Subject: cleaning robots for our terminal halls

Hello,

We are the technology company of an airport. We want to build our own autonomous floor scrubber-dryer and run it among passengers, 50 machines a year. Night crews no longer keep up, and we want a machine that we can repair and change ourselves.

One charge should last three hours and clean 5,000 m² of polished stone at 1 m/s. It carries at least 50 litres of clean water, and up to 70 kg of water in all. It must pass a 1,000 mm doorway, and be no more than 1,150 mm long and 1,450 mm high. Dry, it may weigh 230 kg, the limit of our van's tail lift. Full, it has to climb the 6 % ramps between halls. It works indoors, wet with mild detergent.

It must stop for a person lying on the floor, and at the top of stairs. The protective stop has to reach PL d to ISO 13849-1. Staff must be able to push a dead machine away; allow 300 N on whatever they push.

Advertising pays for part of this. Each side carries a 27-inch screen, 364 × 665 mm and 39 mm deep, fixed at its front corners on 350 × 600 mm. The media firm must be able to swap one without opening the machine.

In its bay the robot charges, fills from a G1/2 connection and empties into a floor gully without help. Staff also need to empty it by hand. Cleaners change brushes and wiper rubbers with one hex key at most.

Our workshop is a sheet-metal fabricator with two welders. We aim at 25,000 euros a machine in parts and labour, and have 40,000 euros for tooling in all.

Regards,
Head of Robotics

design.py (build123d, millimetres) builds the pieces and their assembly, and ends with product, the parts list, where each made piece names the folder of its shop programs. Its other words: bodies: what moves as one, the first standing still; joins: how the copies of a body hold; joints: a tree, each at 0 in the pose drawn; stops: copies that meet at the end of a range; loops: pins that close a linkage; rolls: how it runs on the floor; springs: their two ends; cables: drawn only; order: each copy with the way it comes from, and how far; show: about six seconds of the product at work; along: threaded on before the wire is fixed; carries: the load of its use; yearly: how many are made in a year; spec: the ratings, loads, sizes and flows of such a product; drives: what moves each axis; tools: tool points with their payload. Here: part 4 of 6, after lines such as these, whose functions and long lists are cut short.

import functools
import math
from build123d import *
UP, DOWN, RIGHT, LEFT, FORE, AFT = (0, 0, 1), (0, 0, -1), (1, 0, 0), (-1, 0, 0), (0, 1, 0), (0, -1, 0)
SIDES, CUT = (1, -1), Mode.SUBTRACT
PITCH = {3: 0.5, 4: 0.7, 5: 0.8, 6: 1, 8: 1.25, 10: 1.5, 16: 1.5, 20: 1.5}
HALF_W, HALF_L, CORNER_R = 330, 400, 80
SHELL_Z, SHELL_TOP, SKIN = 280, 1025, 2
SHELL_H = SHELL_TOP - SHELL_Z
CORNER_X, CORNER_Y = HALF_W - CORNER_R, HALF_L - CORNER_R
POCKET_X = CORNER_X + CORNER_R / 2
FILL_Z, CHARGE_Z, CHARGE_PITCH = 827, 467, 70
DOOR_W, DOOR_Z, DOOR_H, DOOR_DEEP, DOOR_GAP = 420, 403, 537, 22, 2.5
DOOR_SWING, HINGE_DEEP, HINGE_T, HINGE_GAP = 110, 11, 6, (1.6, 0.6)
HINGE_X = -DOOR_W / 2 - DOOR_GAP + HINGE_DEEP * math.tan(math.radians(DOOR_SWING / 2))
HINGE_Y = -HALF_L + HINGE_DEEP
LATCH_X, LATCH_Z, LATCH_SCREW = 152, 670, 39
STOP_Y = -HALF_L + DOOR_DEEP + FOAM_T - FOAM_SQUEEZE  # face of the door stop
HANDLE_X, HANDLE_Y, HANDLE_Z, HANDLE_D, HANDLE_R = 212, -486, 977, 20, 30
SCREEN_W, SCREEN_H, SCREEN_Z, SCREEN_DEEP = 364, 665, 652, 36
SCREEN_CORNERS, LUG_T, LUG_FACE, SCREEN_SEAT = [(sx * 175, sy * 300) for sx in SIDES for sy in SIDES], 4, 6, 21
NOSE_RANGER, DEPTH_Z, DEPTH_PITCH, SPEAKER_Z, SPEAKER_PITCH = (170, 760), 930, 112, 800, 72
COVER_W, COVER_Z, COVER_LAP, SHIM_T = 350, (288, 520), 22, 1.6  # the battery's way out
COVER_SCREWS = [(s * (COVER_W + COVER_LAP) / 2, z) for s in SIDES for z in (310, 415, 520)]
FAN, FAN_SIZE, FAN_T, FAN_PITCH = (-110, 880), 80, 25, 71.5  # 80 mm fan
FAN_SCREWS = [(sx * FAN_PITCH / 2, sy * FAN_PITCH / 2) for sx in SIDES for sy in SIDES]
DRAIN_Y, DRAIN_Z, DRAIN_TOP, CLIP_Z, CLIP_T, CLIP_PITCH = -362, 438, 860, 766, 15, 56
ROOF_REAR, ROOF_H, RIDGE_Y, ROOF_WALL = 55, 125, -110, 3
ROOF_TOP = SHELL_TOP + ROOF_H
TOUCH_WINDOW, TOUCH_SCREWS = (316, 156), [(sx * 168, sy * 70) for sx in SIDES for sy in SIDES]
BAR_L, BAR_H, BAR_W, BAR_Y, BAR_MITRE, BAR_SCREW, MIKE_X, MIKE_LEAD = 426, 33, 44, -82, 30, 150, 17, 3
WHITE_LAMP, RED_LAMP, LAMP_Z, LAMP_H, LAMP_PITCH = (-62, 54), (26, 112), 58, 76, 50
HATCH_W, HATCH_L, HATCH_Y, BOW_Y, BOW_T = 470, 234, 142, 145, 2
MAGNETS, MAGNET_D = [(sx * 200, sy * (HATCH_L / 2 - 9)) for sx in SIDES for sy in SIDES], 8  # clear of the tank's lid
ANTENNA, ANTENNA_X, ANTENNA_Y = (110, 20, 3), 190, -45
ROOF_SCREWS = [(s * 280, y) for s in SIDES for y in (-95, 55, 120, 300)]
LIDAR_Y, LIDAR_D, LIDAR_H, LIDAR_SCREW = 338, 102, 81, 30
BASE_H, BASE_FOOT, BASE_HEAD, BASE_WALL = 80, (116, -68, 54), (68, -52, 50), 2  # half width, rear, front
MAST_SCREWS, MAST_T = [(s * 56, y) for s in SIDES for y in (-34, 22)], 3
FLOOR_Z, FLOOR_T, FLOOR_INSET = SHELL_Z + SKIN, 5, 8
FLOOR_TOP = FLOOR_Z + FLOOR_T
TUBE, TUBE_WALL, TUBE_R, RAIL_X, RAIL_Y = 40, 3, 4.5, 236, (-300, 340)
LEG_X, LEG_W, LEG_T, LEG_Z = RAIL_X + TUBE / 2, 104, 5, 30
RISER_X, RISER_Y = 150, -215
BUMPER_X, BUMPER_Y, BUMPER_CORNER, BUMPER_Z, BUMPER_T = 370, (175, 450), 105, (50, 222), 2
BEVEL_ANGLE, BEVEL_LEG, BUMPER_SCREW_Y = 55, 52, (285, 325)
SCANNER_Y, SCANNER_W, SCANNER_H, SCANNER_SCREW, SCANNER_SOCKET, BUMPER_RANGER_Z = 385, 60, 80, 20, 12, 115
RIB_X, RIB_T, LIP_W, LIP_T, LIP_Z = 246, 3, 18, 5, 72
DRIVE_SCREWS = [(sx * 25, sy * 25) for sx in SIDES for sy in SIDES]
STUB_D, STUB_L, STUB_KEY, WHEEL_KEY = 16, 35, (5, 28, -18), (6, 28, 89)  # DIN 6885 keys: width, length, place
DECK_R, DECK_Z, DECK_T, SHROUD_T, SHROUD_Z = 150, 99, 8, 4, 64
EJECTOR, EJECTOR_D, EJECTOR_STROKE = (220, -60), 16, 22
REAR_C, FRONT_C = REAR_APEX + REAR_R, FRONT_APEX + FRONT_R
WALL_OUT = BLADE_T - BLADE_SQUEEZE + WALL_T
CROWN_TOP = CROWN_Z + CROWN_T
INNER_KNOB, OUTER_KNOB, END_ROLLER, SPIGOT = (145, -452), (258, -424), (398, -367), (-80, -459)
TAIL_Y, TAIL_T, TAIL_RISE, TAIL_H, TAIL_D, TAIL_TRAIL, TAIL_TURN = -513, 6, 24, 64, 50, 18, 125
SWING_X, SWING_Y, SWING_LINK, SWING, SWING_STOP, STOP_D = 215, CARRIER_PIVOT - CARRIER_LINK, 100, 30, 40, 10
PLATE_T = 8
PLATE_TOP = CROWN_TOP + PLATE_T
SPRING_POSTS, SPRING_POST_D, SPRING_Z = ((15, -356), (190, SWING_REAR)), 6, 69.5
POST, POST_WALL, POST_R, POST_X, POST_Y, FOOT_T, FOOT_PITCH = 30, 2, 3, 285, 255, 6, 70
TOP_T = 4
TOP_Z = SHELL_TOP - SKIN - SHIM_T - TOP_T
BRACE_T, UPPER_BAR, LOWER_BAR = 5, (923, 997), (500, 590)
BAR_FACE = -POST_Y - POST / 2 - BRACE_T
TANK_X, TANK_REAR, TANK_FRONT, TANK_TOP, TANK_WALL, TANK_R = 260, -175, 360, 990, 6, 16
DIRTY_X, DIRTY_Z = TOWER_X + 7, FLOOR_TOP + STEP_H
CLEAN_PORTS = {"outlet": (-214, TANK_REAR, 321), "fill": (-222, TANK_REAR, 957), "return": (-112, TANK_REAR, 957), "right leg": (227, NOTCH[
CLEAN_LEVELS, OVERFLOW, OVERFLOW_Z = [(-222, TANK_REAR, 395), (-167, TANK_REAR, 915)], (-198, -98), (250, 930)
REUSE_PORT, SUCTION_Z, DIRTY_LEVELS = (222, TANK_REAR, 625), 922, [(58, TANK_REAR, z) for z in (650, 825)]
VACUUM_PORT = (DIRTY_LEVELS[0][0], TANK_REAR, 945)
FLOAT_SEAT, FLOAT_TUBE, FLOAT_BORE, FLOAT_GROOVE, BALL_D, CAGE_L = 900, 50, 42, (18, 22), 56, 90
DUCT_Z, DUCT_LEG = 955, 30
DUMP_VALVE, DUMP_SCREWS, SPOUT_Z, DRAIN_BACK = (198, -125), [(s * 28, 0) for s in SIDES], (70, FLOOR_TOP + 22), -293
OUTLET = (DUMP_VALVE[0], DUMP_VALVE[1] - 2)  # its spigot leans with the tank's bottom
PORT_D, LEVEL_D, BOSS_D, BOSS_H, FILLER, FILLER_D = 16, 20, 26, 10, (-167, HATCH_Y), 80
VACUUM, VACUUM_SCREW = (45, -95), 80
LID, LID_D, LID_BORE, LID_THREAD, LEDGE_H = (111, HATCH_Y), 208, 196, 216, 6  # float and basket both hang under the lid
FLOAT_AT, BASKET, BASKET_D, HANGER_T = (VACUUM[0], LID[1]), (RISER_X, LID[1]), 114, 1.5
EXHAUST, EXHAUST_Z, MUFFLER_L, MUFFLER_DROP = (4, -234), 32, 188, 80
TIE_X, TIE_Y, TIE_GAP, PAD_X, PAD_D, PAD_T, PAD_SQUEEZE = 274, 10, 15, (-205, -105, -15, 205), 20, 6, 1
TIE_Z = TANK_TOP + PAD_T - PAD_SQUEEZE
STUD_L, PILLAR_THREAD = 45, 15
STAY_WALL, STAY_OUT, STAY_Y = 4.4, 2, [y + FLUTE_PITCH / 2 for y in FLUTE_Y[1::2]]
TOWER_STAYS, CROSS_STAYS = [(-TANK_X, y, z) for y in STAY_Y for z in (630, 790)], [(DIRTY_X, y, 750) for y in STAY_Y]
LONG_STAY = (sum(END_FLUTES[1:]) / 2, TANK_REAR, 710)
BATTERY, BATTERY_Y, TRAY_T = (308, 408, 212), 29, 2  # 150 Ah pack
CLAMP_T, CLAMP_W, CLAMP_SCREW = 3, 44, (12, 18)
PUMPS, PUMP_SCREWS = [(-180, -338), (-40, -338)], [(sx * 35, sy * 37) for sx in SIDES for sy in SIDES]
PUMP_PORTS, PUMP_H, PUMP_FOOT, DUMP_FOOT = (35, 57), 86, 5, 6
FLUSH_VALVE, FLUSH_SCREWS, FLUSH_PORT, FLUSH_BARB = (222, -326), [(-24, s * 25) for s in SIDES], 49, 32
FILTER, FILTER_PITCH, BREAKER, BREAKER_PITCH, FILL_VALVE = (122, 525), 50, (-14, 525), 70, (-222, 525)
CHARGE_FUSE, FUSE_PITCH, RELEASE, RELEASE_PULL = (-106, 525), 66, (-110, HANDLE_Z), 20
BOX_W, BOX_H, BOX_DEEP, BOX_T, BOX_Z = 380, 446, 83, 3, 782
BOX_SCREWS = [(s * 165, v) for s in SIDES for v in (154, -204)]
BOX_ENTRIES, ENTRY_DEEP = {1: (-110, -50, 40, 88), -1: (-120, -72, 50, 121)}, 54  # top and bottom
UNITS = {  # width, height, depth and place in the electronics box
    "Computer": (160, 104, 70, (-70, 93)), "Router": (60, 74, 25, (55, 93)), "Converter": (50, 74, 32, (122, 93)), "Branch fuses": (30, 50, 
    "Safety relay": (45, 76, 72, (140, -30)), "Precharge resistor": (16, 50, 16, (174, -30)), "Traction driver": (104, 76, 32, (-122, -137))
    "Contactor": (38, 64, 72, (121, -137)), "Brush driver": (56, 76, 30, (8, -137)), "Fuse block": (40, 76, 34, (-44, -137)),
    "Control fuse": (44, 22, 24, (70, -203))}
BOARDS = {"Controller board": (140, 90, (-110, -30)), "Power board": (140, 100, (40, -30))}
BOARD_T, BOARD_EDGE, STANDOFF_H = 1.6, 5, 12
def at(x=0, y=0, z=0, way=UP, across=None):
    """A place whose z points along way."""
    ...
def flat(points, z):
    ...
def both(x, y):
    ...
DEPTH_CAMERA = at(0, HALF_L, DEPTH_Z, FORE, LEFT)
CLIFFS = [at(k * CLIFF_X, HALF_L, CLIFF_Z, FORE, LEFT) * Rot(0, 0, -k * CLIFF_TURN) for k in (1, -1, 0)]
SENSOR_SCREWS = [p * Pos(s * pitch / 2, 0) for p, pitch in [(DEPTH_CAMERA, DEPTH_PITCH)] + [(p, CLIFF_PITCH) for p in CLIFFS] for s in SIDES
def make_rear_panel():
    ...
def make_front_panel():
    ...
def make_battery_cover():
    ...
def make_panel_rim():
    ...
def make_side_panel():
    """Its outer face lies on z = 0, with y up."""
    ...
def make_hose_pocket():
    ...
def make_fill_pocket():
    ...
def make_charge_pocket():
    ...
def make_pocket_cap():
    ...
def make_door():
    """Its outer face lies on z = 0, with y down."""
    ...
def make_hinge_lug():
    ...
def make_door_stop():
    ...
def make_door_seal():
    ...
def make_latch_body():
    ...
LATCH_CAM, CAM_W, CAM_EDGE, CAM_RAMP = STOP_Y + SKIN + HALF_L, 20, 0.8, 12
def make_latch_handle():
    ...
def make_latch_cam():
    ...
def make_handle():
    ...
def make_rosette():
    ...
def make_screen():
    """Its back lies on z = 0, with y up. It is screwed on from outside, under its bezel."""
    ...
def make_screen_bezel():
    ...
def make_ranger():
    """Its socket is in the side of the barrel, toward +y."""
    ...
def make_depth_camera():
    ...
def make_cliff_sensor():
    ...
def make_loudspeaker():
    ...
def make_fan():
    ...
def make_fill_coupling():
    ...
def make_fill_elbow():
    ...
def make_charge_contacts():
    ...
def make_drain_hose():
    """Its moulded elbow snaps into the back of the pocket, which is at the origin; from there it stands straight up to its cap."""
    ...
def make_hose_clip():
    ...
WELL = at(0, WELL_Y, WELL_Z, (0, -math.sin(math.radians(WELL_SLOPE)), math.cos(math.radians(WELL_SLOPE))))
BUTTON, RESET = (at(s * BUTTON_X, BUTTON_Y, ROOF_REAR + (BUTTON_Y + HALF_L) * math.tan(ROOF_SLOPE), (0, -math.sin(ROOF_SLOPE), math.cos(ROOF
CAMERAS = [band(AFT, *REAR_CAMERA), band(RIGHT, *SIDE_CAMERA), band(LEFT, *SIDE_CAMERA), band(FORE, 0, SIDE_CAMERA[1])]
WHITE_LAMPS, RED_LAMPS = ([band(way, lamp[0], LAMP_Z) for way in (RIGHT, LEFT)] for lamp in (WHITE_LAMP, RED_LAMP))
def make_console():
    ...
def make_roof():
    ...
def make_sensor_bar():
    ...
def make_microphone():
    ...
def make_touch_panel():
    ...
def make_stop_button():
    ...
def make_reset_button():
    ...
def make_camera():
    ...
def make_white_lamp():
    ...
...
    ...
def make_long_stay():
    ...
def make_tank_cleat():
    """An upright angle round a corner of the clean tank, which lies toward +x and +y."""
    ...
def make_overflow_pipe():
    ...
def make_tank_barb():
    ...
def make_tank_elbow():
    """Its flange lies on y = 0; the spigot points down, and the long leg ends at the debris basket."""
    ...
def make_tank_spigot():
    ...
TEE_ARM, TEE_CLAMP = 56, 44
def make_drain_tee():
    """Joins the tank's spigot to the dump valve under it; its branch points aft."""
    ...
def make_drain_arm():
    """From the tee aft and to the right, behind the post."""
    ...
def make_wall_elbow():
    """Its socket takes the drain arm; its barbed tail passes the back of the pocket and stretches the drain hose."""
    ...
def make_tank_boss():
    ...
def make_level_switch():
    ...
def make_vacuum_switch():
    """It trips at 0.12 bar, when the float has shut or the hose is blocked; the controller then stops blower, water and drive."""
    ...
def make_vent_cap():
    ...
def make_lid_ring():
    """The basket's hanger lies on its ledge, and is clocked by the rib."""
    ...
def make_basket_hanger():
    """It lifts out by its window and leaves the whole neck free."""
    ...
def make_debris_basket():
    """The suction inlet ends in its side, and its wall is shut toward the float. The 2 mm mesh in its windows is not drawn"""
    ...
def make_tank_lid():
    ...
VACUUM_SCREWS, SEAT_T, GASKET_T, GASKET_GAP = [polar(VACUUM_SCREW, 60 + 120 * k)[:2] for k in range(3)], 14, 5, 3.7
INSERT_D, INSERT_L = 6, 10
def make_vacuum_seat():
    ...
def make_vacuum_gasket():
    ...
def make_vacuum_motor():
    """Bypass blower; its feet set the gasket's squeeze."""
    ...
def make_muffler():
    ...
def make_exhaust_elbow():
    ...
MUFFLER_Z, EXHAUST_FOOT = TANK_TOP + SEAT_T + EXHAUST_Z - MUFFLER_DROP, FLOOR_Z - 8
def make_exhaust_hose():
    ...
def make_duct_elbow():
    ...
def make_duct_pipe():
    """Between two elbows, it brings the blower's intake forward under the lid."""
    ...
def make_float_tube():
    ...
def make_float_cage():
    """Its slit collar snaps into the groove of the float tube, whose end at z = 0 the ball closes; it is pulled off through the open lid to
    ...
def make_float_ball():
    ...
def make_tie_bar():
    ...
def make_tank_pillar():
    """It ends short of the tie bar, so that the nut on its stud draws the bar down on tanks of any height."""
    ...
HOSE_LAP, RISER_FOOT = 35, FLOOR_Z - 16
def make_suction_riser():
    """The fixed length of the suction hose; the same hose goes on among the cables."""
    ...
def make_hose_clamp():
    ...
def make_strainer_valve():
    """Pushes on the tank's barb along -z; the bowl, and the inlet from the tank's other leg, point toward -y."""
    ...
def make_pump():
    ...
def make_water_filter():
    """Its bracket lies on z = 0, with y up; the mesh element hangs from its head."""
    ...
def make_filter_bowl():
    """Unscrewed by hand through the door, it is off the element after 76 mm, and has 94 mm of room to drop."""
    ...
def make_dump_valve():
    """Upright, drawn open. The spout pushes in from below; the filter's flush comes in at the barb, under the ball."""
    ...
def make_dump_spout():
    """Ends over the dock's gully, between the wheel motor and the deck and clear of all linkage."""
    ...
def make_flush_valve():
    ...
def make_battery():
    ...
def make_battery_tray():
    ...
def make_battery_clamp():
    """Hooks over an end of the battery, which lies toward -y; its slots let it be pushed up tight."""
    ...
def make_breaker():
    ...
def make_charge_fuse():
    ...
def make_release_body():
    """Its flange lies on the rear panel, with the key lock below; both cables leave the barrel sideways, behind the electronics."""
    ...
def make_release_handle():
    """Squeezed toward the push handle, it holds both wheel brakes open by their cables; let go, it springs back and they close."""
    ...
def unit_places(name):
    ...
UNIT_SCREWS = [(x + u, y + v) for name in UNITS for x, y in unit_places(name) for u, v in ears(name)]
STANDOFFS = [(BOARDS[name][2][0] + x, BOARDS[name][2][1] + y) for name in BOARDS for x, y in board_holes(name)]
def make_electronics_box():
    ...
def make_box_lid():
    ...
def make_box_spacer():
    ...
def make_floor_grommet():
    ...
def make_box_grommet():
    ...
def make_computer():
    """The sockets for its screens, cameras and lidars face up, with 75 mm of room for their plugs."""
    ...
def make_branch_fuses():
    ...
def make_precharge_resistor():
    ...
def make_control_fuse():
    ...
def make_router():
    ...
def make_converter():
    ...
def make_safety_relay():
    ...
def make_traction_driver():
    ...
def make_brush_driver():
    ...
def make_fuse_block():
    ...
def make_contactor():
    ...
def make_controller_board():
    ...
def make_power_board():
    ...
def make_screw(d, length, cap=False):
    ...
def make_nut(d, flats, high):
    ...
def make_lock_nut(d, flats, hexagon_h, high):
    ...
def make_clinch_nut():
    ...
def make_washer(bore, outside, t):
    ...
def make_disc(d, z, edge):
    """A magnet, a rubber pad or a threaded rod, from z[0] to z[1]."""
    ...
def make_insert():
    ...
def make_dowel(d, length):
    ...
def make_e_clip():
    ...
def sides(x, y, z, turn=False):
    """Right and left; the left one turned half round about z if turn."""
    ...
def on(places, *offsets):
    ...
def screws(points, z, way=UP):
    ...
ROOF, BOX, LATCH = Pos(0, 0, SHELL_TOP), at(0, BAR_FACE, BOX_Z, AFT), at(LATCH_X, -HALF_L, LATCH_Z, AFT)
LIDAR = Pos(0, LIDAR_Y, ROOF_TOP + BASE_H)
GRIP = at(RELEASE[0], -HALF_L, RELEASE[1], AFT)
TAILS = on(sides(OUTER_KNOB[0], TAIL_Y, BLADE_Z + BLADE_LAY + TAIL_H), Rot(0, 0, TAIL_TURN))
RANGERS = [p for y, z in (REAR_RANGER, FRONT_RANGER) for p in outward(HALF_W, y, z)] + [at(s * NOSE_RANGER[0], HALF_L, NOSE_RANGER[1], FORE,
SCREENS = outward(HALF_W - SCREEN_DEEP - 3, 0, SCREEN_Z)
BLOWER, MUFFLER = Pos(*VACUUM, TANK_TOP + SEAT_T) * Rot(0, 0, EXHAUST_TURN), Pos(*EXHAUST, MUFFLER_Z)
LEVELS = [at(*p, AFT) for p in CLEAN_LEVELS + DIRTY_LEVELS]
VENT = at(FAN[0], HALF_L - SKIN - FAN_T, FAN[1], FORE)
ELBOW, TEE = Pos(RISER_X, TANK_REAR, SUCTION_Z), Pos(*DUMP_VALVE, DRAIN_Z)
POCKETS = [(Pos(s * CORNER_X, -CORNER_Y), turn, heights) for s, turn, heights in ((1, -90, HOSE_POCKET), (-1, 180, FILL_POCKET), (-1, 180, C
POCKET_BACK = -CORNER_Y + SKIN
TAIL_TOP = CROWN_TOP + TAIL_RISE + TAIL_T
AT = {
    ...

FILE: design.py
    "Rear wall": [Pos(0, REAR_C)],
    "Front wall": [Pos(0, FRONT_C)],
    "Rear blade": [Pos(0, REAR_C)],
    "Front blade": [Pos(0, FRONT_C)],
    "Retainer": [Pos()],
    "Spigot": [Pos(*SPIGOT, CROWN_TOP)],
    "Hose cuff": [Pos(*SPIGOT, CROWN_TOP + 20)],
    "Tail bracket": sides(*OUTER_KNOB, CROWN_TOP),
    "Tail stem": TAILS,
    "Tail fork": TAILS,
    "Tail wheel": on(TAILS, at(0, -TAIL_TRAIL, TAIL_D / 2 - TAIL_H, RIGHT)),
    "Tail nut": [at(s * OUTER_KNOB[0], TAIL_Y, z) for z in (TAIL_TOP - TAIL_T - 8.4, TAIL_TOP) for s in SIDES],
    "Star knob": sides(*INNER_KNOB, PLATE_TOP) + on(sides(*OUTER_KNOB, CROWN_TOP + TAIL_T), Rot(0, 0, 45)),
    "Thumb screw": on(REAR_SCREWS[::2], (0, 0, WALL_OUT)),
    "Blade screw": on(REAR_SCREWS[1:2] + FRONT_SCREWS, (0, 0, WALL_OUT)),
    # tanks and plumbing
    "Battery": [Pos(0, BATTERY_Y, FLOOR_TOP + TRAY_T)],
    "Battery clamp": [at(0, BATTERY_Y + s * BATTERY[1] / 2, FLOOR_TOP, UP, (s, 0, 0)) for s in (-1, 1)],
    "Clamp screw": screws(CLAMP_SCREWS, FLOOR_TOP + CLAMP_T),
    "Clean tank": [Pos(0, 0, FLOOR_TOP)],
    "Recovery tank": [Pos(0, 0, DIRTY_Z)],
    "Tank barb": [at(*p, AFT) for p in (*CLEAN_PORTS.values(), REUSE_PORT)],
    "Overflow pipe": [Pos(*OVERFLOW, OVERFLOW_Z[0])],
    **{name: on([at(*p, way) for p in starts], (0, 0, -STAY_OUT))
       for name, starts, way in (("Tower stay", TOWER_STAYS, RIGHT), ("Cross stay", CROSS_STAYS, RIGHT), ("Long stay", [LONG_STAY], FORE))},
    "Tank boss": LEVELS + [at(*VACUUM_PORT, AFT)],
    "Vacuum switch": on([at(*VACUUM_PORT, AFT)], (0, 0, BOSS_H)),
    "Level switch": on(LEVELS, (0, 0, BOSS_H)),
    "Tank elbow": [ELBOW],
    "Tank spigot": [Pos(0, 0, DIRTY_Z) * on_step(*OUTLET)],
    "Drain tee": [TEE],
    "Drain arm": [TEE],
    "Wall elbow": [Pos(POCKET_X, DRAIN_BACK, DRAIN_Z)],
    "Vent cap": [Pos(*FILLER, TANK_TOP)],
    **{name: [Pos(*LID, TANK_TOP)] for name in ("Lid ring", "Tank lid")},
    "Basket hanger": [Pos(*LID, TANK_TOP + LEDGE_H)],
    "Debris basket": [Pos(*BASKET, TANK_TOP + LEDGE_H + HANGER_T)],
    "Duct elbow": [Pos(*VACUUM, DUCT_Z), at(*FLOAT_AT, DUCT_Z, AFT, LEFT)],
    "Duct pipe": [at(VACUUM[0], VACUUM[1] + DUCT_LEG, DUCT_Z, FORE)],
    "Vacuum seat": on([BLOWER], (0, 0, -SEAT_T)),
    "Vacuum insert": on([BLOWER], *flat(VACUUM_SCREWS, 0)),
    "Float tube": [Pos(*FLOAT_AT, FLOAT_SEAT)],
    "Float cage": [Pos(*FLOAT_AT, FLOAT_SEAT)],
    "Float ball": [Pos(*FLOAT_AT, FLOAT_SEAT - CAGE_L + 2 + math.sqrt((BALL_D / 2) ** 2 - 15 ** 2) + 0.1)],
    "Vacuum gasket": [BLOWER],
    "Vacuum motor": [BLOWER],
    "Vacuum screw": on([BLOWER], *flat(VACUUM_SCREWS, 6)),
    "Exhaust elbow": on([BLOWER], (0, 0, EXHAUST_Z)),
    "Muffler": [MUFFLER],
    "Exhaust hose": [Pos(*EXHAUST, EXHAUST_FOOT)],
    "Tie bar": [Pos(0, TIE_Y, TIE_Z)],
    "Tie pad": [Pos(x, TIE_Y, TIE_Z) for x in PAD_X],
    "Tank pillar": sides(TIE_X, TIE_Y, FLOOR_TOP),
    "Tie screw": screws(both(TIE_X, TIE_Y), FLOOR_Z, DOWN),
    "Tie stud": sides(TIE_X, TIE_Y, TIE_Z - TIE_GAP - PILLAR_THREAD + STUD_L),
    "Tie nut": sides(TIE_X, TIE_Y, TIE_Z + 3),
    "Suction riser": [Pos(RISER_X, RISER_Y, RISER_FOOT)],
    "Hose clamp": on([ELBOW], at(0, RISER_Y - TANK_REAR, -50, UP, AFT)) + on([BLOWER], at(94, 0, EXHAUST_Z, RIGHT, UP)) + on([MUFFLER], (0, 0, -14), (0, 0, 14 - MUFFLER_L))
    + on([TEE], at(0, 0, -TEE_CLAMP, DOWN), at(0, 0, TEE_CLAMP), at(0, -TEE_CLAMP, 0, AFT)),
    "Strainer valve": [at(*CLEAN_PORTS["outlet"], AFT, UP) * Pos(0, 0, 8)],
    "Pump": screws(PUMPS, FLOOR_TOP),
    "Dump valve": [Pos(*DUMP_VALVE, FLOOR_TOP)],
    "Dump spout": [Pos(*DUMP_VALVE, SPOUT_Z[0])],
    "Flush valve": [Pos(*FLUSH_VALVE, FLOOR_TOP)],
    "Pump screw": screws(FLOOR_SCREWS[:-2], FLOOR_TOP + PUMP_FOOT) + screws(FLOOR_SCREWS[-2:], FLOOR_TOP + DUMP_FOOT),
    **{name: [at(FILTER[0], BAR_FACE, FILTER[1], AFT)] for name in ("Water filter", "Filter bowl")},
    # upper frame and electronics
    "Post": screws(POSTS, FLOOR_TOP + FOOT_T),
    "Post foot": screws(POSTS, FLOOR_TOP),
    "Foot screw": screws(FOOT_SCREWS, FLOOR_TOP + FOOT_T),
    "Top plate": [Pos(0, 0, TOP_Z)],
    "Screen lug": on(SCREENS, *[Pos(x, y, LUG_FACE) * Rot(0, 0, 180 * (x < 0)) for x, y in SCREEN_CORNERS]),
    "Roof bow": [Pos(0, HATCH_Y, TOP_Z + TOP_T) * Rot(0, 0, turn) * Pos(0, -BOW_Y) for turn in (0, 180)],
    "Upper bar": [Pos(0, BAR_FACE)],
    "Lower bar": [Pos(0, BAR_FACE)],
    "Screen": SCREENS,
    "Screen bezel": on(SCREENS, (0, 0, SCREEN_DEEP)),
    "Screen screw": on(SCREENS, *flat(SCREEN_CORNERS, SCREEN_SEAT)),
    "Roof pillar": screws(ROOF_SCREWS, TOP_Z + TOP_T),
    "Pillar screw": screws(ROOF_SCREWS, TOP_Z, DOWN),
    "Lidar pillar": [Pos(x, LIDAR_Y + y, TOP_Z + TOP_T) for x, y in MAST_SCREWS],
    "Mast screw": [at(x, LIDAR_Y + y, TOP_Z, DOWN) for x, y in MAST_SCREWS] + on([LIDAR], *flat(MAST_SCREWS, 0)),
    "Breaker": [at(BREAKER[0], BAR_FACE, BREAKER[1], AFT)],
    "Charge fuse": [at(CHARGE_FUSE[0], BAR_FACE, CHARGE_FUSE[1], AFT)],
    **{name: [GRIP] for name in ("Release body", "Release handle")},
    "Bar screw": [at(x, BAR_FACE - 3, z, AFT) for x, z in BAR_SCREWS],
    "Electronics box": [BOX],
    "Box grommet": on([BOX], *[at(x, s * (BOX_H / 2 - BOX_T), ENTRY_DEEP, (0, s, 0)) for s in SIDES for x in BOX_ENTRIES[s]]),
    **{name: on([BOX], *flat(unit_places(name), BOX_T)) for name in UNITS},
    "Unit nut": on([BOX], *screws(UNIT_SCREWS, 0, DOWN)),
    "Unit screw": on([BOX], *flat(UNIT_SCREWS, BOX_T + 3)),
    "Standoff": on([BOX], *flat(STANDOFFS, 0)),
    **{name: on([BOX], (*BOARDS[name][2], STANDOFF_H)) for name in BOARDS},
    "Board screw": on([BOX], *flat(STANDOFFS, STANDOFF_H + BOARD_T)),
    "Box spacer": on([BOX], *flat(BOX_SCREWS, BOX_T)),
    "Box lid": on([BOX], (0, 0, BOX_DEEP)),
    "Lid screw": on([BOX], *flat(BOX_SCREWS, BOX_DEEP + 2)),
    # shell
    "Rear panel": [Pos(0, 0, SHELL_Z)],
    "Front panel": [Pos(0, 0, SHELL_Z)],
    "Panel rim": [Pos(0, 0, z) * Rot(0, 0, turn) for turn in (180, 0) for z in (SHELL_Z, SHELL_TOP - SKIN)],
    "Side panel": [at(s * HALF_W, 0, SHELL_Z + SHELL_H / 2, (-s, 0, 0), (0, -s, 0)) for s in SIDES],
    "Panel screw": screws(PANEL_SCREWS, SHELL_Z, DOWN),
    "Rim shim": screws(PANEL_SCREWS, TOP_Z + TOP_T),
    "Rim screw": screws(PANEL_SCREWS, SHELL_TOP),
    "Battery cover": [Pos(0, HALF_L)],
    "Cover nut": [at(x, HALF_L - SKIN, z, AFT) for x, z in COVER_SCREWS],
    "Cover screw": [at(x, HALF_L + SKIN, z, FORE) for x, z in COVER_SCREWS],
    **{name: [corner * Pos(0, 0, z[0])] for name, (corner, _, z) in zip(("Hose pocket", "Fill pocket", "Charge pocket"), POCKETS)},
    "Pocket cap": [corner * Pos(0, 0, z) * Rot(0, 0, turn) for corner, turn, (low, high) in POCKETS for z in (low - SKIN, high)],
    "Hinge lug": [Pos(HINGE_X, HINGE_Y, z) for z in (DOOR_Z - HINGE_GAP[0] - HINGE_T, DOOR_Z + DOOR_H + HINGE_GAP[1])],
    "Hinge pin": [at(HINGE_X, HINGE_Y, DOOR_Z - HINGE_GAP[0] - HINGE_T), at(HINGE_X, HINGE_Y, DOOR_Z + DOOR_H + HINGE_GAP[1] + HINGE_T, DOWN)],
    "Hinge washer": [Pos(HINGE_X, HINGE_Y, DOOR_Z - HINGE_GAP[0])],
    "Door stop": [Pos(0, 0, DOOR_Z + DOOR_H / 2)],
    "Door seal": [Pos(DOOR_W / 2 + 1, STOP_Y, DOOR_Z + DOOR_H / 2)],
    "Door": [at(0, -HALF_L, DOOR_Z + DOOR_H / 2, FORE)],
    "Latch body": [LATCH],
    "Latch handle": [LATCH],
    "Latch screw": on([LATCH], *[at(0, s * LATCH_SCREW, -SKIN, DOWN) for s in SIDES]),
    "Latch cam": on([LATCH], (0, 0, -LATCH_CAM - 3)),
    "Cam washer": on([LATCH], at(0, 0, -LATCH_CAM - 3, DOWN)),
    "Cam screw": on([LATCH], at(0, 0, -LATCH_CAM - 4, DOWN)),
    "Handle": [Pos(0, BAR_FACE, HANDLE_Z)],
    "Rosette": [at(s * HANDLE_X, -HALF_L, HANDLE_Z, AFT) for s in SIDES],
    "Handle screw": [at(s * HANDLE_X, BAR_FACE + BRACE_T, HANDLE_Z, FORE) for s in SIDES],
    "Ranger": RANGERS,
    "Ranger nut": on(RANGERS + [GRIP], at(0, 0, -SKIN, DOWN)),  # the last one holds the brake release
    "Depth camera": [DEPTH_CAMERA],
    "Cliff sensor": CLIFFS,
    "Sensor screw": on(SENSOR_SCREWS, at(0, 0, -SKIN, DOWN)),
    "Loudspeaker": [at(0, HALF_L - SKIN, SPEAKER_Z, FORE)],
    "Front screw": [at(s * SPEAKER_PITCH / 2, HALF_L, SPEAKER_Z, FORE) for s in SIDES],
    "Fan": [VENT],
    "Fan screw": on([VENT], *flat(FAN_SCREWS, FAN_T + SKIN)),
    "Fan nut": on([VENT], *screws(FAN_SCREWS, 0, DOWN)),
    "Fill coupling": [at(-POCKET_X, -CORNER_Y, FILL_Z, AFT)],
    "Fill nut": [at(-POCKET_X, POCKET_BACK, FILL_Z, FORE)],
    "Fill elbow": [Pos(-POCKET_X, 16 - CORNER_Y, FILL_Z)],
    "Charge contacts": [at(-POCKET_X, -CORNER_Y, CHARGE_Z, AFT)],
    "Hose clip": [Pos(POCKET_X, -CORNER_Y, CLIP_Z)],
    "Pocket screw": [p for s in SIDES for p in (at(-POCKET_X, POCKET_BACK, CHARGE_Z + s * CHARGE_PITCH / 2, FORE), at(POCKET_X + s * CLIP_PITCH / 2, POCKET_BACK, CLIP_Z + CLIP_T / 2, FORE))],
    "Drain hose": [Pos(POCKET_X, -CORNER_Y, DRAIN_Z)],
    # roof
    "Roof": [ROOF],
    "Console": [ROOF],
    "Sensor bar": [Pos(0, BAR_Y, ROOF_TOP)],
    "Antenna": sides(ANTENNA_X, ANTENNA_Y, ROOF_TOP - ROOF_WALL),
    "Roof screw": screws(both(BAR_SCREW, BAR_Y), ROOF_TOP - ROOF_WALL, DOWN) + screws(ROOF_SCREWS, ROOF_TOP + 1.6),
    "Roof washer": screws(ROOF_SCREWS, ROOF_TOP),
    "Microphone": [at(s * MIKE_X, BAR_Y - BAR_W / 2 + 6, ROOF_TOP + BAR_H / 2, AFT) for s in SIDES],
    "Touch panel": [ROOF * WELL],
    "Stop button": [ROOF * BUTTON],
    "Button nut": on([ROOF * BUTTON], at(0, 0, -ROOF_WALL, DOWN)),
    "Reset button": [ROOF * RESET],
    "Reset nut": on([ROOF * RESET], at(0, 0, -ROOF_WALL, DOWN)),
    "Camera": on([ROOF], *CAMERAS),
    "Camera nut": on(on([ROOF], *CAMERAS), at(0, 0, -ROOF_WALL, DOWN)),
    "White lamp": on([ROOF], *WHITE_LAMPS),
    "Red lamp": on([ROOF], *RED_LAMPS),
    "Lamp screw": on(on([ROOF], *WHITE_LAMPS, *RED_LAMPS), *[at(0, s * LAMP_PITCH / 2, -ROOF_WALL, DOWN) for s in SIDES]),
    "Touch screw": on([ROOF * WELL], *screws(TOUCH_SCREWS, -ROOF_WALL, DOWN)),
    "Hatch": [Pos(0, HATCH_Y, ROOF_TOP)],
    "Hatch magnet": [Pos(x, HATCH_Y + y, ROOF_TOP - ROOF_WALL) for x, y in MAGNETS],
    "Lidar base": [Pos(0, LIDAR_Y, ROOF_TOP)],
    "Lidar plate": on([LIDAR], (0, 0, -BASE_WALL - MAST_T)),
    "Lidar": [LIDAR],
    "Lidar screw": on([LIDAR], *screws(both(LIDAR_SCREW, 0), -BASE_WALL - MAST_T, DOWN)),
    # bumper
    "Bumper top": [Pos(0, 0, BUMPER_Z[1] - BUMPER_T)],
    "Bumper skirt": [Pos()],
    "Bumper end": sides(BUMPER_X, BUMPER_Y[0] - BUMPER_T / 2, 0, True),
    "Bumper rib": sides(RIB_X, 0, 0),
    "Bumper lip": [Pos(0, BUMPER_Y[1] - BUMPER_T, LIP_Z)],
    "Safety edge": [Pos(0, 0, BUMPER_Z[0] + 2)],
    "Scanner": [at(0, SCANNER_Y, BUMPER_Z[1] - BUMPER_T, DOWN)],
    "Scanner screw": screws(both(SCANNER_SCREW, SCANNER_Y), BUMPER_Z[1]),
    "Bumper screw": screws([(s * RAIL_X, y) for s in SIDES for y in BUMPER_SCREW_Y], BUMPER_Z[1] - BUMPER_T, DOWN),
}

# Every screw that goes into metal below the shell or in the frame is fitted with medium threadlocker, which is not drawn
SCREWS = {  # thread, length, and True for a cap head
    "Guard screw": (5, 8), "Castor screw": (8, 12), "Housing screw": (6, 25, True), "Hub screw": (8, 20), "Mudguard screw": (5, 8), "Skirt screw": (4, 6),
    "Brush motor screw": (6, 20, True), "Valve screw": (5, 10), "Roller screw": (6, 35, True), "Swing screw": (10, 45), "Blade screw": (5, 20), "Clamp screw": (5, 8),
    "Vacuum screw": (5, 16, True), "Pump screw": (5, 10), "Foot screw": (5, 12, True), "Screen screw": (4, 20), "Roof screw": (6, 16), "Pillar screw": (6, 16), "Mast screw": (5, 12),
    "Bar screw": (5, 8), "Unit screw": (4, 8), "Board screw": (3, 8), "Lid screw": (5, 10), "Panel screw": (4, 6), "Latch screw": (4, 6), "Cam screw": (4, 8),
    "Handle screw": (8, 20, True), "Front screw": (4, 8), "Pocket screw": (5, 12), "Lamp screw": (4, 8), "Touch screw": (4, 8), "Lidar screw": (5, 12),
    "Scanner screw": (4, 8), "Bumper screw": (6, 12), "Tie screw": (6, 16), "Fan screw": (4, 35), "Rim screw": (4, 8), "Cover screw": (4, 8), "Sensor screw": (4, 8),
    "Switch screw": (3, 16)}


def put(name, piece=None):
    piece = piece or make_screw(*SCREWS[name])
    return [place * piece for place in AT[name]]


if __name__ == "__main__":
    assembly = Compound(children=[
        *put("Floor plate", make_floor_plate()),  # Floor plate
        *put("Rail", make_rail()),  # Rail
        *put("Cross tube", make_cross_tube()),  # Cross tube
        *put("Tube plug", make_tube_plug()),  # Tube plug
        *put("Wheel leg", make_wheel_leg()),  # Wheel leg
        *put("Tower plate", make_tower_plate()),  # Tower plate
        *put("Actuator lug", make_actuator_lug()),  # Actuator lug
        *put("Castor bracket", make_castor_bracket()),  # Castor bracket
        *put("Bumper mount", make_bumper_mount()),  # Bumper mount
        *put("Battery tray", make_battery_tray()),  # Battery tray
        *put("Tank cleat", make_tank_cleat()),  # Tank cleat
        *put("Motor guard", make_motor_guard()),  # Motor guard
        *put("Guard screw"),  # Guard screw
        *put("Floor grommet", make_floor_grommet()),  # Floor grommet
        *put("Cable hanger", make_cable_hanger()),  # Cable hanger
        *put("Floor lamp", make_floor_lamp()),  # Floor lamp
        *put("Castor plate", make_castor_plate()),  # Castor plate
        *put("Castor fork", make_castor_fork()),  # Castor fork
        *put("Castor wheel", make_castor_wheel()),  # Castor wheel
        *put("Castor screw"),  # Castor screw
        *put("Wheel motor", make_wheel_motor()),  # Wheel motor
        *put("Wheel motor output", make_wheel_motor_output()),  # Wheel motor output
        *put("Brake switch", make_brake_switch()),  # Brake switch
        *put("Switch screw"),  # Switch screw
        *put("Axle housing", make_axle_housing()),  # Axle housing
        *put("Axle", make_axle()),  # Axle
        *put("Bearing inner", make_bearing_inner()),  # Bearing inner
        *put("Bearing outer", make_bearing_outer()),  # Bearing outer
        *put("Outer spacer", make_outer_spacer()),  # Outer spacer
        *put("Inner spacer", make_inner_spacer()),  # Inner spacer
        *put("Shaft seal", make_shaft_seal()),  # Shaft seal
        *put("Stub key", make_key(*STUB_KEY[:2])),  # Stub key
        *put("Wheel key", make_key(*WHEEL_KEY[:2])),  # Wheel key
        *put("Housing screw"),  # Housing screw
        *put("Wheel", make_wheel()),  # Wheel
        *put("Hub washer", make_hub_washer()),  # Hub washer
        *put("Hub screw"),  # Hub screw
        *put("Mudguard", make_mudguard()),  # Mudguard
        *put("Mudguard cheek", make_mudguard_cheek()),  # Mudguard cheek
        *put("Mudguard screw"),  # Mudguard screw
        *put("Deck link", make_deck_link()),  # Deck link
        *put("Carrier link", make_carrier_link()),  # Carrier link
        *put("Pitch link", make_pitch_link()),  # Pitch link
        *put("Torque tube", make_torque_tube()),  # Torque tube
        *put("Horn", make_horn()),  # Horn
        *put("Bush", make_bush()),  # Bush
        *put("Pivot pin", make_pivot_pin()),  # Pivot pin
        *put("Pivot clip", make_e_clip()),  # Pivot clip
        *put("Actuator", make_actuator()),  # Actuator
        *put("Actuator rod", make_actuator_rod()),  # Actuator rod
        *put("Actuator pin", make_actuator_pin()),  # Actuator pin
        *put("Actuator clip", make_e_clip()),  # Actuator clip
        *put("Deck plate", make_deck_plate()),  # Deck plate
        *put("Deck cheek", make_deck_cheek()),  # Deck cheek
        *put("Shroud", make_shroud()),  # Shroud
        *put("Skirt ring", make_skirt_ring()),  # Skirt ring
        *put("Guide screw", make_guide_screw()),  # Guide screw
        *put("Splash skirt", make_splash_skirt()),  # Splash skirt
        *put("Skirt band", make_skirt_band()),  # Skirt band
        *put("Skirt screw"),  # Skirt screw
        *put("Brush motor", make_brush_motor()),  # Brush motor
        *put("Brush motor shaft", make_brush_motor_shaft()),  # Brush motor shaft
        *put("Brush motor screw"),  # Brush motor screw
        *put("Brush key", make_key(*BRUSH_KEY[:2])),  # Brush key
        *put("Brush hub", make_brush_hub()),  # Brush hub
        *put("Drive pin", make_dowel(8, 20)),  # Drive pin
        *put("Brush", make_brush()),  # Brush
        *put("Nozzle", make_nozzle()),  # Nozzle
        *put("Ejector body", make_ejector_body()),  # Ejector body
        *put("Ejector pin", make_ejector_pin()),  # Ejector pin
        *put("Solenoid valve", make_solenoid_valve()),  # Solenoid valve
        *put("Valve screw"),  # Valve screw
        *put("End roller", make_roller()),  # End roller
        *put("Deck roller", make_roller()),  # Deck roller
        *put("Roller sleeve", make_roller_sleeve()),  # Roller sleeve
        *put("Roller screw"),  # Roller screw
        *put("Carrier bar", make_carrier_bar()),  # Carrier bar
        *put("Carrier cheek", make_carrier_cheek()),  # Carrier cheek
        *put("Roll yoke", make_roll_yoke()),  # Roll yoke
        *put("Roll lug", make_roll_lug()),  # Roll lug
        *put("Swing stop", make_dowel(STOP_D, 20)),  # Swing stop
        *put("Swing link", make_swing_link()),  # Swing link
        *put("Swing bush", make_swing_bush()),  # Swing bush
        *put("Spring post", make_spring_post()),  # Spring post
        *put("Centring spring", make_centring_spring()),  # Centring spring
        *put("Swing sleeve", make_swing_sleeve()),  # Swing sleeve
        *put("Swing screw"),  # Swing screw
        *put("Squeegee mount", make_squeegee_mount()),  # Squeegee mount
        *put("Squeegee crown", make_squeegee_crown()),  # Squeegee crown
        *put("Rear wall", make_rear_wall()),  # Rear wall
        *put("Front wall", make_front_wall()),  # Front wall
        *put("Rear blade", make_rear_blade()),  # Rear blade
        *put("Front blade", make_front_blade()),  # Front blade
        *put("Retainer", make_retainer()),  # Retainer
        *put("Spigot", make_spigot()),  # Spigot
        *put("Hose cuff", make_hose_cuff()),  # Hose cuff
        *put("Tail bracket", make_tail_bracket()),  # Tail bracket
        *put("Tail stem", make_tail_stem()),  # Tail stem
        *put("Tail fork", make_tail_fork()),  # Tail fork
        *put("Tail wheel", make_tail_wheel()),  # Tail wheel
        *put("Tail nut", make_nut(10, 16, 8.4)),  # Tail nut
        *put("Star knob", make_star_knob()),  # Star knob
        *put("Thumb screw", make_thumb_screw()),  # Thumb screw
        *put("Blade screw"),  # Blade screw
        *put("Battery", make_battery()),  # Battery
        *put("Battery clamp", make_battery_clamp()),  # Battery clamp
        *put("Clamp screw"),  # Clamp screw
        *put("Clean tank", make_clean_tank()),  # Clean tank
        *put("Recovery tank", make_recovery_tank()),  # Recovery tank
        *put("Tower stay", make_tower_stay()),  # Tower stay
        *put("Cross stay", make_cross_stay()),  # Cross stay
        *put("Long stay", make_long_stay()),  # Long stay
        *put("Tank barb", make_tank_barb()),  # Tank barb
        *put("Tank boss", make_tank_boss()),  # Tank boss
        *put("Level switch", make_level_switch()),  # Level switch
        *put("Vacuum switch", make_vacuum_switch()),  # Vacuum switch
        *put("Tank elbow", make_tank_elbow()),  # Tank elbow
        *put("Tank spigot", make_tank_spigot()),  # Tank spigot
        *put("Overflow pipe", make_overflow_pipe()),  # Overflow pipe
        *put("Drain tee", make_drain_tee()),  # Drain tee
        *put("Drain arm", make_drain_arm()),  # Drain arm
        *put("Wall elbow", make_wall_elbow()),  # Wall elbow
        *put("Vent cap", make_vent_cap()),  # Vent cap
        *put("Lid ring", make_lid_ring()),  # Lid ring
        *put("Basket hanger", make_basket_hanger()),  # Basket hanger
        *put("Debris basket", make_debris_basket()),  # Debris basket
        *put("Tank lid", make_tank_lid()),  # Tank lid
        *put("Vacuum seat", make_vacuum_seat()),  # Vacuum seat
        *put("Vacuum insert", make_insert()),  # Vacuum insert
        *put("Duct elbow", make_duct_elbow()),  # Duct elbow
        *put("Duct pipe", make_duct_pipe()),  # Duct pipe
        *put("Float tube", make_float_tube()),  # Float tube
        *put("Float cage", make_float_cage()),  # Float cage
        *put("Float ball", make_float_ball()),  # Float ball
        *put("Vacuum gasket", make_vacuum_gasket()),  # Vacuum gasket
        *put("Vacuum motor", make_vacuum_motor()),  # Vacuum motor
        *put("Vacuum screw"),  # Vacuum screw
        *put("Exhaust elbow", make_exhaust_elbow()),  # Exhaust elbow
        *put("Muffler", make_muffler()),  # Muffler
        *put("Exhaust hose", make_exhaust_hose()),  # Exhaust hose
        *put("Tie bar", make_tie_bar()),  # Tie bar
        *put("Tank pillar", make_tank_pillar()),  # Tank pillar
        *put("Tie screw"),  # Tie screw
        *put("Tie pad", make_disc(PAD_D, (-PAD_T, 0), 0.5)),  # Tie pad
        *put("Tie stud", make_disc(6, (-STUD_L, 0), 0.6)),  # Tie stud
        *put("Tie nut", make_lock_nut(6, 10, 5.2, 7)),  # Tie nut
        *put("Suction riser", make_suction_riser()),  # Suction riser
        *put("Hose clamp", make_hose_clamp()),  # Hose clamp
        *put("Strainer valve", make_strainer_valve()),  # Strainer valve
        *put("Pump", make_pump()),  # Pump
        *put("Dump valve", make_dump_valve()),  # Dump valve
        *put("Dump spout", make_dump_spout()),  # Dump spout
        *put("Flush valve", make_flush_valve()),  # Flush valve
        *put("Pump screw"),  # Pump screw
        *put("Water filter", make_water_filter()),  # Water filter
        *put("Filter bowl", make_filter_bowl()),  # Filter bowl
        *put("Post", make_post()),  # Post
        *put("Post foot", make_post_foot()),  # Post foot
        *put("Foot screw"),  # Foot screw
        *put("Top plate", make_top_plate()),  # Top plate
        *put("Screen lug", make_screen_lug()),  # Screen lug
        *put("Roof bow", make_roof_bow()),  # Roof bow
        *put("Upper bar", make_upper_bar()),  # Upper bar
        *put("Lower bar", make_lower_bar()),  # Lower bar
        *put("Screen", make_screen()),  # Screen
        *put("Screen bezel", make_screen_bezel()),  # Screen bezel
        *put("Screen screw"),  # Screen screw
        *put("Roof pillar", make_roof_pillar()),  # Roof pillar
        *put("Pillar screw"),  # Pillar screw
        *put("Lidar pillar", make_lidar_pillar()),  # Lidar pillar
        *put("Mast screw"),  # Mast screw
        *put("Breaker", make_breaker()),  # Breaker
        *put("Charge fuse", make_charge_fuse()),  # Charge fuse
        *put("Release body", make_release_body()),  # Release body
        *put("Release handle", make_release_handle()),  # Release handle
        *put("Bar screw"),  # Bar screw
        *put("Electronics box", make_electronics_box()),  # Electronics box
        *put("Box grommet", make_box_grommet()),  # Box grommet
        *put("Computer", make_computer()),  # Computer
        *put("Router", make_router()),  # Router
        *put("Converter", make_converter()),  # Converter
        *put("Safety relay", make_safety_relay()),  # Safety relay
        *put("Traction driver", make_traction_driver()),  # Traction driver
        *put("Contactor", make_contactor()),  # Contactor
        *put("Brush driver", make_brush_driver()),  # Brush driver
        *put("Fuse block", make_fuse_block()),  # Fuse block
        *put("Control fuse", make_control_fuse()),  # Control fuse
        *put("Branch fuses", make_branch_fuses()),  # Branch fuses
        *put("Precharge resistor", make_precharge_resistor()),  # Precharge resistor
        *put("Unit nut", make_clinch_nut()),  # Unit nut
        *put("Unit screw"),  # Unit screw
        *put("Standoff", make_washer(3, 4.2, STANDOFF_H)),  # Standoff
        *put("Controller board", make_controller_board()),  # Controller board
        *put("Power board", make_power_board()),  # Power board
        *put("Board screw"),  # Board screw
        *put("Box spacer", make_box_spacer()),  # Box spacer
        *put("Box lid", make_box_lid()),  # Box lid
        *put("Lid screw"),  # Lid screw
        *put("Rear panel", make_rear_panel()),  # Rear panel
        *put("Front panel", make_front_panel()),  # Front panel
        *put("Panel rim", make_panel_rim()),  # Panel rim
        *put("Side panel", make_side_panel()),  # Side panel
        *put("Panel screw"),  # Panel screw
        *put("Rim shim", make_washer(6.4, 12, SHIM_T)),  # Rim shim
        *put("Rim screw"),  # Rim screw
        *put("Battery cover", make_battery_cover()),  # Battery cover
        *put("Cover nut", make_clinch_nut()),  # Cover nut
        *put("Cover screw"),  # Cover screw
        *put("Hose pocket", make_hose_pocket()),  # Hose pocket
        *put("Fill pocket", make_fill_pocket()),  # Fill pocket
        *put("Charge pocket", make_charge_pocket()),  # Charge pocket
        *put("Pocket cap", make_pocket_cap()),  # Pocket cap
        *put("Hinge lug", make_hinge_lug()),  # Hinge lug
        *put("Hinge pin", make_dowel(6, 16)),  # Hinge pin
        *put("Hinge washer", make_washer(6.4, 12, 1.6)),  # Hinge washer
        *put("Door stop", make_door_stop()),  # Door stop
        *put("Door seal", make_door_seal()),  # Door seal
        *put("Door", make_door()),  # Door
        *put("Latch body", make_latch_body()),  # Latch body
        *put("Latch handle", make_latch_handle()),  # Latch handle
        *put("Latch screw"),  # Latch screw
        *put("Latch cam", make_latch_cam()),  # Latch cam
        *put("Cam washer", make_washer(4.3, 12, 1)),  # Cam washer
        *put("Cam screw"),  # Cam screw
        *put("Handle", make_handle()),  # Handle
        *put("Rosette", make_rosette()),  # Rosette
        *put("Handle screw"),  # Handle screw
        *put("Ranger", make_ranger()),  # Ranger
        *put("Ranger nut", make_nut(18, 24, 4)),  # Ranger nut
        *put("Depth camera", make_depth_camera()),  # Depth camera
        *put("Cliff sensor", make_cliff_sensor()),  # Cliff sensor
        *put("Sensor screw"),  # Sensor screw
        *put("Loudspeaker", make_loudspeaker()),  # Loudspeaker
        *put("Front screw"),  # Front screw
        *put("Fan", make_fan()),  # Fan
        *put("Fan screw"),  # Fan screw
        *put("Fan nut", make_lock_nut(4, 7, 3.2, 5)),  # Fan nut
        *put("Fill coupling", make_fill_coupling()),  # Fill coupling
        *put("Fill nut", make_nut(20.955, 27, 6)),  # Fill nut
        *put("Fill elbow", make_fill_elbow()),  # Fill elbow
        *put("Charge contacts", make_charge_contacts()),  # Charge contacts
        *put("Hose clip", make_hose_clip()),  # Hose clip
        *put("Pocket screw"),  # Pocket screw
        *put("Drain hose", make_drain_hose()),  # Drain hose
        *put("Roof", make_roof()),  # Roof
        *put("Console", make_console()),  # Console
        *put("Sensor bar", make_sensor_bar()),  # Sensor bar
        *put("Antenna", make_antenna()),  # Antenna
        *put("Roof screw"),  # Roof screw
        *put("Roof washer", make_washer(6.4, 12, 1.6)),  # Roof washer
        *put("Microphone", make_microphone()),  # Microphone
        *put("Touch panel", make_touch_panel()),  # Touch panel
        *put("Stop button", make_stop_button()),  # Stop button
        *put("Button nut", make_nut(22, 27, 5)),  # Button nut
        *put("Reset button", make_reset_button()),  # Reset button
        *put("Reset nut", make_nut(12, 18, 6)),  # Reset nut
        *put("Camera", make_camera()),  # Camera
        *put("Camera nut", make_nut(12, 18, 6)),  # Camera nut
        *put("White lamp", make_white_lamp()),  # White lamp
        *put("Red lamp", make_red_lamp()),  # Red lamp
        *put("Lamp screw"),  # Lamp screw
        *put("Touch screw"),  # Touch screw
        *put("Hatch", make_hatch()),  # Hatch
        *put("Hatch magnet", make_disc(MAGNET_D, (0, 3), 0.2)),  # Hatch magnet
        *put("Lidar base", make_lidar_base()),  # Lidar base
        *put("Lidar plate", make_lidar_plate()),  # Lidar plate
        *put("Lidar", make_lidar()),  # Lidar
        *put("Lidar screw"),  # Lidar screw
        *put("Bumper top", make_bumper_top()),  # Bumper top
        *put("Bumper skirt", make_bumper_skirt()),  # Bumper skirt
        *put("Bumper end", make_bumper_end()),  # Bumper end
        *put("Bumper rib", make_bumper_rib()),  # Bumper rib
        *put("Bumper lip", make_bumper_lip()),  # Bumper lip
        *put("Safety edge", make_safety_edge()),  # Safety edge
        *put("Scanner", make_scanner()),  # Scanner
        *put("Scanner screw"),  # Scanner screw
        *put("Bumper screw"),  # Bumper screw
    ])


def c(name, *numbers):
    """Names of a piece's copies: all, or those numbered."""
    return [f"{name}-{k}" for k in numbers or range(1, len(AT[name]) + 1)]


def every(*names):
    return [copy for name in names for copy in c(name)]


def nth(k, *names):
    return [f"{name}-{k}" for name in names]


def join(how, first, second):
    """Joins copies pair by pair; in a shorter second list, each copy serves several of the first in a row."""
    return [[a, second[k * len(second) // len(first)], how] for k, a in enumerate(first)]


def fit(copies, way=None, travel=40):
    """Steps that put copies in along way, or each along its own z."""
    steps = {}
    for copy in copies:
        name, _, k = copy.rpartition("-")
        steps.setdefault(way or tuple(round(v, 4) + 0 for v in Plane(AT[name][int(k) - 1]).z_dir), []).append(copy)
    return [{"put": put_in, "from": list(side), "travel": travel} for side, put_in in steps.items()]


def aside(name, steps, way, travel):
    return [{"group": name, "steps": steps}, {"put": ["@" + name], "from": list(way), "travel": travel}]


def laid(*names):
    """Hoses are led through their holes and bent into place by hand."""
    return [{"put": [copy], "in_place": "threaded"} for copy in every(*names)]


def first(*copies):
    return [{"put": list(copies)}]


def made(name, material, finish, **more):
    return {name: {"folder": name.lower().replace(" ", "_"), "material": material, "finish": finish, **more}}


def bought(name, what, finish=None, material=None, grams=None, **more):
    return {name: {"bought": what, **{k: v for k, v in dict(finish=finish, material=material, grams=grams).items() if v}, **more}}


def thread(d, starts, way, depth, male=False, pitch=None):
    return [{"male": male, "d": d, "pitch": pitch or PITCH[d], "from": list(p), "to": list(Vector(p) + Vector(way) * depth)} for p in starts]


def hinge(name, parent, child, place, axis, **more):
    return {"name": name, "type": "hinge", "on": parent, "moves": child, "at": list(place), "axis": list(axis), **more}


def slide(name, parent, child, place, axis, stroke, **more):
    return {"name": name, "type": "slide", "on": parent, "moves": child, "at": list(place), "axis": list(axis), "range": [0, stroke], **more}


STEEL, STRONG, SHEET, ALLOY, STAINLESS, POM = "mild steel S235", "structural steel S355", "aluminium 5052-H32", "aluminium 6061-T6", "stainless steel 304", "acetal (POM)"
BLACK, WHITE, GRAPHITE, ORANGE, RED = "#1b1d21 paint", "#dce7ec paint", "#30353d plastic", "#ee9426 plastic", "#cf5565 rubber"
BLACK_SCREWS = ("Roof screw", "Mast screw", "Mudguard screw", "Skirt screw")
HANDS, ORIGIN = ("right", "left"), [(0, 0, 0)]

PIECES = [
    *[made(n, STEEL, BLACK) for n in (
        "Floor plate", "Rail", "Cross tube", "Wheel leg", "Tower plate", "Actuator lug", "Castor bracket", "Bumper mount", "Battery tray", "Motor guard", "Mudguard",
        "Mudguard cheek", "Torque tube", "Carrier bar", "Carrier cheek", "Squeegee mount", "Battery clamp", "Tie bar", "Post",
        "Post foot", "Top plate", "Upper bar", "Lower bar", "Tank cleat", "Roll yoke", "Roll lug", "Screen lug", "Roof bow")],
    *[made(n, STRONG, BLACK) for n in ("Deck link", "Carrier link", "Horn")], made("Skirt band", STAINLESS, BLACK),
    *[made(n, STEEL, "#33383d paint") for n in ("Bumper top", "Bumper skirt", "Bumper end", "Bumper rib", "Bumper lip")],
    *[made(n, SHEET, WHITE) for n in ("Rear panel", "Front panel", "Panel rim", "Side panel", "Hose pocket", "Fill pocket", "Charge pocket", "Pocket cap", "Hinge lug", "Door stop", "Door", "Battery cover")],
    *[made(n, SHEET, BLACK) for n in ("Deck plate", "Deck cheek", "Shroud", "Skirt ring")],
    *[made(n, SHEET, "aluminium") for n in ("Squeegee crown", "Rear wall", "Front wall", "Tail bracket", "Electronics box", "Box lid", "Lidar plate")],
    *[made(n, ALLOY, "aluminium") for n in ("Axle housing", "Outer spacer", "Brush hub", "Spigot", "Roof pillar", "Lidar pillar", "Tank pillar", "Swing link")],
    *[made(n, STAINLESS, "stainless steel") for n in ("Axle", "Inner spacer", "Hub washer", "Pivot pin", "Actuator pin", "Roller sleeve", "Swing sleeve", "Centring spring", "Latch cam", "Handle",
                                                      "Basket hanger")],
    *[made(n, "ABS", GRAPHITE) for n in ("Roof", "Console", "Hatch", "Sensor bar")],
    made("Lidar base", "ABS", "#1d1f24 plastic"), made("Screen bezel", "acrylic", "black plastic"),
    made("End roller", POM, ORANGE, folder="roller"), made("Deck roller", POM, "#3fcf8a plastic", folder="roller"),
    made("Retainer", POM, "black plastic"), made("Hose clip", POM, "black plastic"),
    *[made(n, "HDPE", "#e6e4da plastic") for n in ("Clean tank", "Vacuum seat", "Float tube", "Overflow pipe", "Duct pipe", "Tower stay", "Cross stay", "Long stay")],
    made("Recovery tank", "HDPE", "#7b8188 plastic"),
    made("Rear blade", "rubber NR", RED), made("Front blade", "rubber NR", RED),
    made("Splash skirt", "rubber EPDM", "black rubber"), made("Vacuum gasket", "foam", "black foam"), made("Door seal", "foam", "black foam"),
    made("Controller board", "FR4", "green"), made("Power board", "FR4", "green"),

    *[bought(n, f"ISO{4762 if s[2:] else 7380} M{s[0]}x{s[1]}", "blackened steel" if n in BLACK_SCREWS else "stainless steel", STAINLESS) for n, s in SCREWS.items()],
    *[bought(n, what, "stainless steel", STAINLESS) for n, what in (
        ("Tail nut", "ISO4032 M10"), ("Fan nut", "ISO10511 M4"), ("Drive pin", "ISO2338 8x20"), ("Swing stop", f"ISO2338 {STOP_D}x20"), ("Hinge pin", "ISO2338 6x16"),
        ("Pivot clip", "DIN6799 8"), ("Actuator clip", "DIN6799 8"), ("Tie stud", f"ROD M6x{STUD_L}"), ("Tie nut", "ISO7040 M6"))],
    bought("Camera nut", "ISO4035 M12x1"), bought("Reset nut", "ISO4035 M12x1"), bought("Hinge washer", "NYLON M6"), bought("Rim shim", "NYLON M6"),
    bought("Vacuum insert", f"INSERT M5x{INSERT_L}"), bought("Hatch magnet", f"MAGNET {MAGNET_D}x3"), bought("Tie pad", f"FOOT {PAD_D}x{PAD_T}"),
    bought("Roof washer", "ISO7089 M6", "blackened steel"),
    bought("Unit nut", "CLINCH M4"), bought("Cover nut", "CLINCH M4"), bought("Standoff", f"STANDOFF M3x{STANDOFF_H}"),
    bought("Bearing inner", "BEARING 6204"), bought("Bearing outer", "BEARING 6204"),
    bought("Cam washer", "large washer ISO 7093 M4", "stainless steel", STAINLESS, 1),
    *[bought(n, f"parallel key DIN 6885 A {k[0]}x{k[0]}x{k[1]}", "steel", "steel C45") for n, k in (("Stub key", STUB_KEY), ("Wheel key", WHEEL_KEY), ("Brush key", BRUSH_KEY))],
    bought("Ranger nut", "sensor nut M18x1", "steel", "brass C360", 6, threads=thread(18, ORIGIN, UP, 4, pitch=1)),
    bought("Button nut", "panel nut M22x1.5", "black plastic", "PA6", 2, threads=thread(22, ORIGIN, UP, 5, pitch=1.5)),
    bought("Fill nut", "back nut G1/2", "brass", "brass C360", 14, threads=thread(20.955, ORIGIN, UP, 6, pitch=1.814)),
    bought("Box spacer", "hexagon spacer M5x80 male-female", "aluminium", ALLOY, threads=thread(5, ORIGIN, DOWN, 8, True) + thread(5, [(0, 0, BOX_DEEP - BOX_T)], DOWN, 12)),
    bought("Bush", "flanged plain bush 10x12x7, dry-running polymer", "#4a4a48 plastic", POM),
    bought("Swing bush", "flanged plain bush 16x18x12, dry-running polymer", "#4a4a48 plastic", POM),
    bought("Pitch link", "turnbuckle link M8 with two eyes and lock nuts, 144 to 156 mm", "stainless steel", STAINLESS),
    bought("Spring post", "anchor post M6 for a tension spring", "stainless steel", STAINLESS, threads=thread(SPRING_POST_D, ORIGIN, UP, PLATE_T, True)),
    *[bought(n, "spring-return push plunger M16x1.5, stroke 22, with knob", f, STAINLESS, g, **t) for n, f, g, t in (
        ("Ejector body", "blackened steel", 50, {"threads": thread(EJECTOR_D, ORIGIN, DOWN, DECK_T, True)}), ("Ejector pin", "black plastic", 55, {}))],
    *[bought(n, "spring-return pull grip M18x1 with key lock and two Bowden cables", f, "PA6-GF30", g, **t) for n, f, g, t in (
        ("Release body", "black plastic", 40, {"threads": thread(18, ORIGIN, DOWN, 8, True, 1)}), ("Release handle", "red plastic", 30, {}))],
    bought("Shaft seal", "radial lip seal 25x40x7", "black rubber", "rubber NBR", 9),
    bought("Tube plug", "ribbed plug for 40x40x3 tube", "black plastic", "LDPE"),
    bought("Floor grommet", "grommet 40x5", "black rubber", "rubber EPDM"), bought("Box grommet", "grommet 40x3", "black rubber", "rubber EPDM"),
    bought("Cable hanger", "snap cable clip 16 mm on a stand-off with M5 stud", "black plastic", "PA6", 8, threads=thread(5, ORIGIN, UP, FLOOR_T, True)),
    *[bought(n, "brushless gear motor 24 V 250 W, planetary 25:1, hollow shaft, spring-applied brake with hand release, Hall sensors and encoder", "#24262a paint", "steel C45", g, **t)
      for n, g, t in (("Wheel motor", 4700, {"threads": thread(6, flat(DRIVE_SCREWS, -LEG_T), DOWN, 14) + thread(3, SWITCH_SCREWS, LEFT, 8)}), ("Wheel motor output", 200, {}))],
    bought("Wheel", "drive wheel 160x50, polyurethane on aluminium, 20 mm keyed bore", "#8b8d94 plastic", "aluminium A380", 1300),
    bought("Brake switch", "sealed snap switch 24 V, positive-opening break contact, with lead", "black plastic", "PBT-GF30", 12),
    bought("Guide screw", "shoulder screw DIN 923 M4x5", "stainless steel", STAINLESS, threads=thread(4, ORIGIN, DOWN, 5, True)),
    *[bought(n, "swivel castor 100 mm, 200 kg, plate 100x80", f, m, g) for n, f, m, g in (
        ("Castor plate", "zinc steel", STEEL, 300), ("Castor fork", "zinc steel", STEEL, 480), ("Castor wheel", "dark grey plastic", "PA6", 320))],
    *[bought(n, "swivel castor 50 mm, stem M10x58", f, m, g, **t) for n, f, m, g, t in (
        ("Tail stem", "zinc steel", STEEL, 45, {"threads": thread(10, ORIGIN, UP, 58, True)}), ("Tail fork", "zinc steel", STEEL, 60, {}), ("Tail wheel", "#4d5560 plastic", "PA6", 35, {}))],
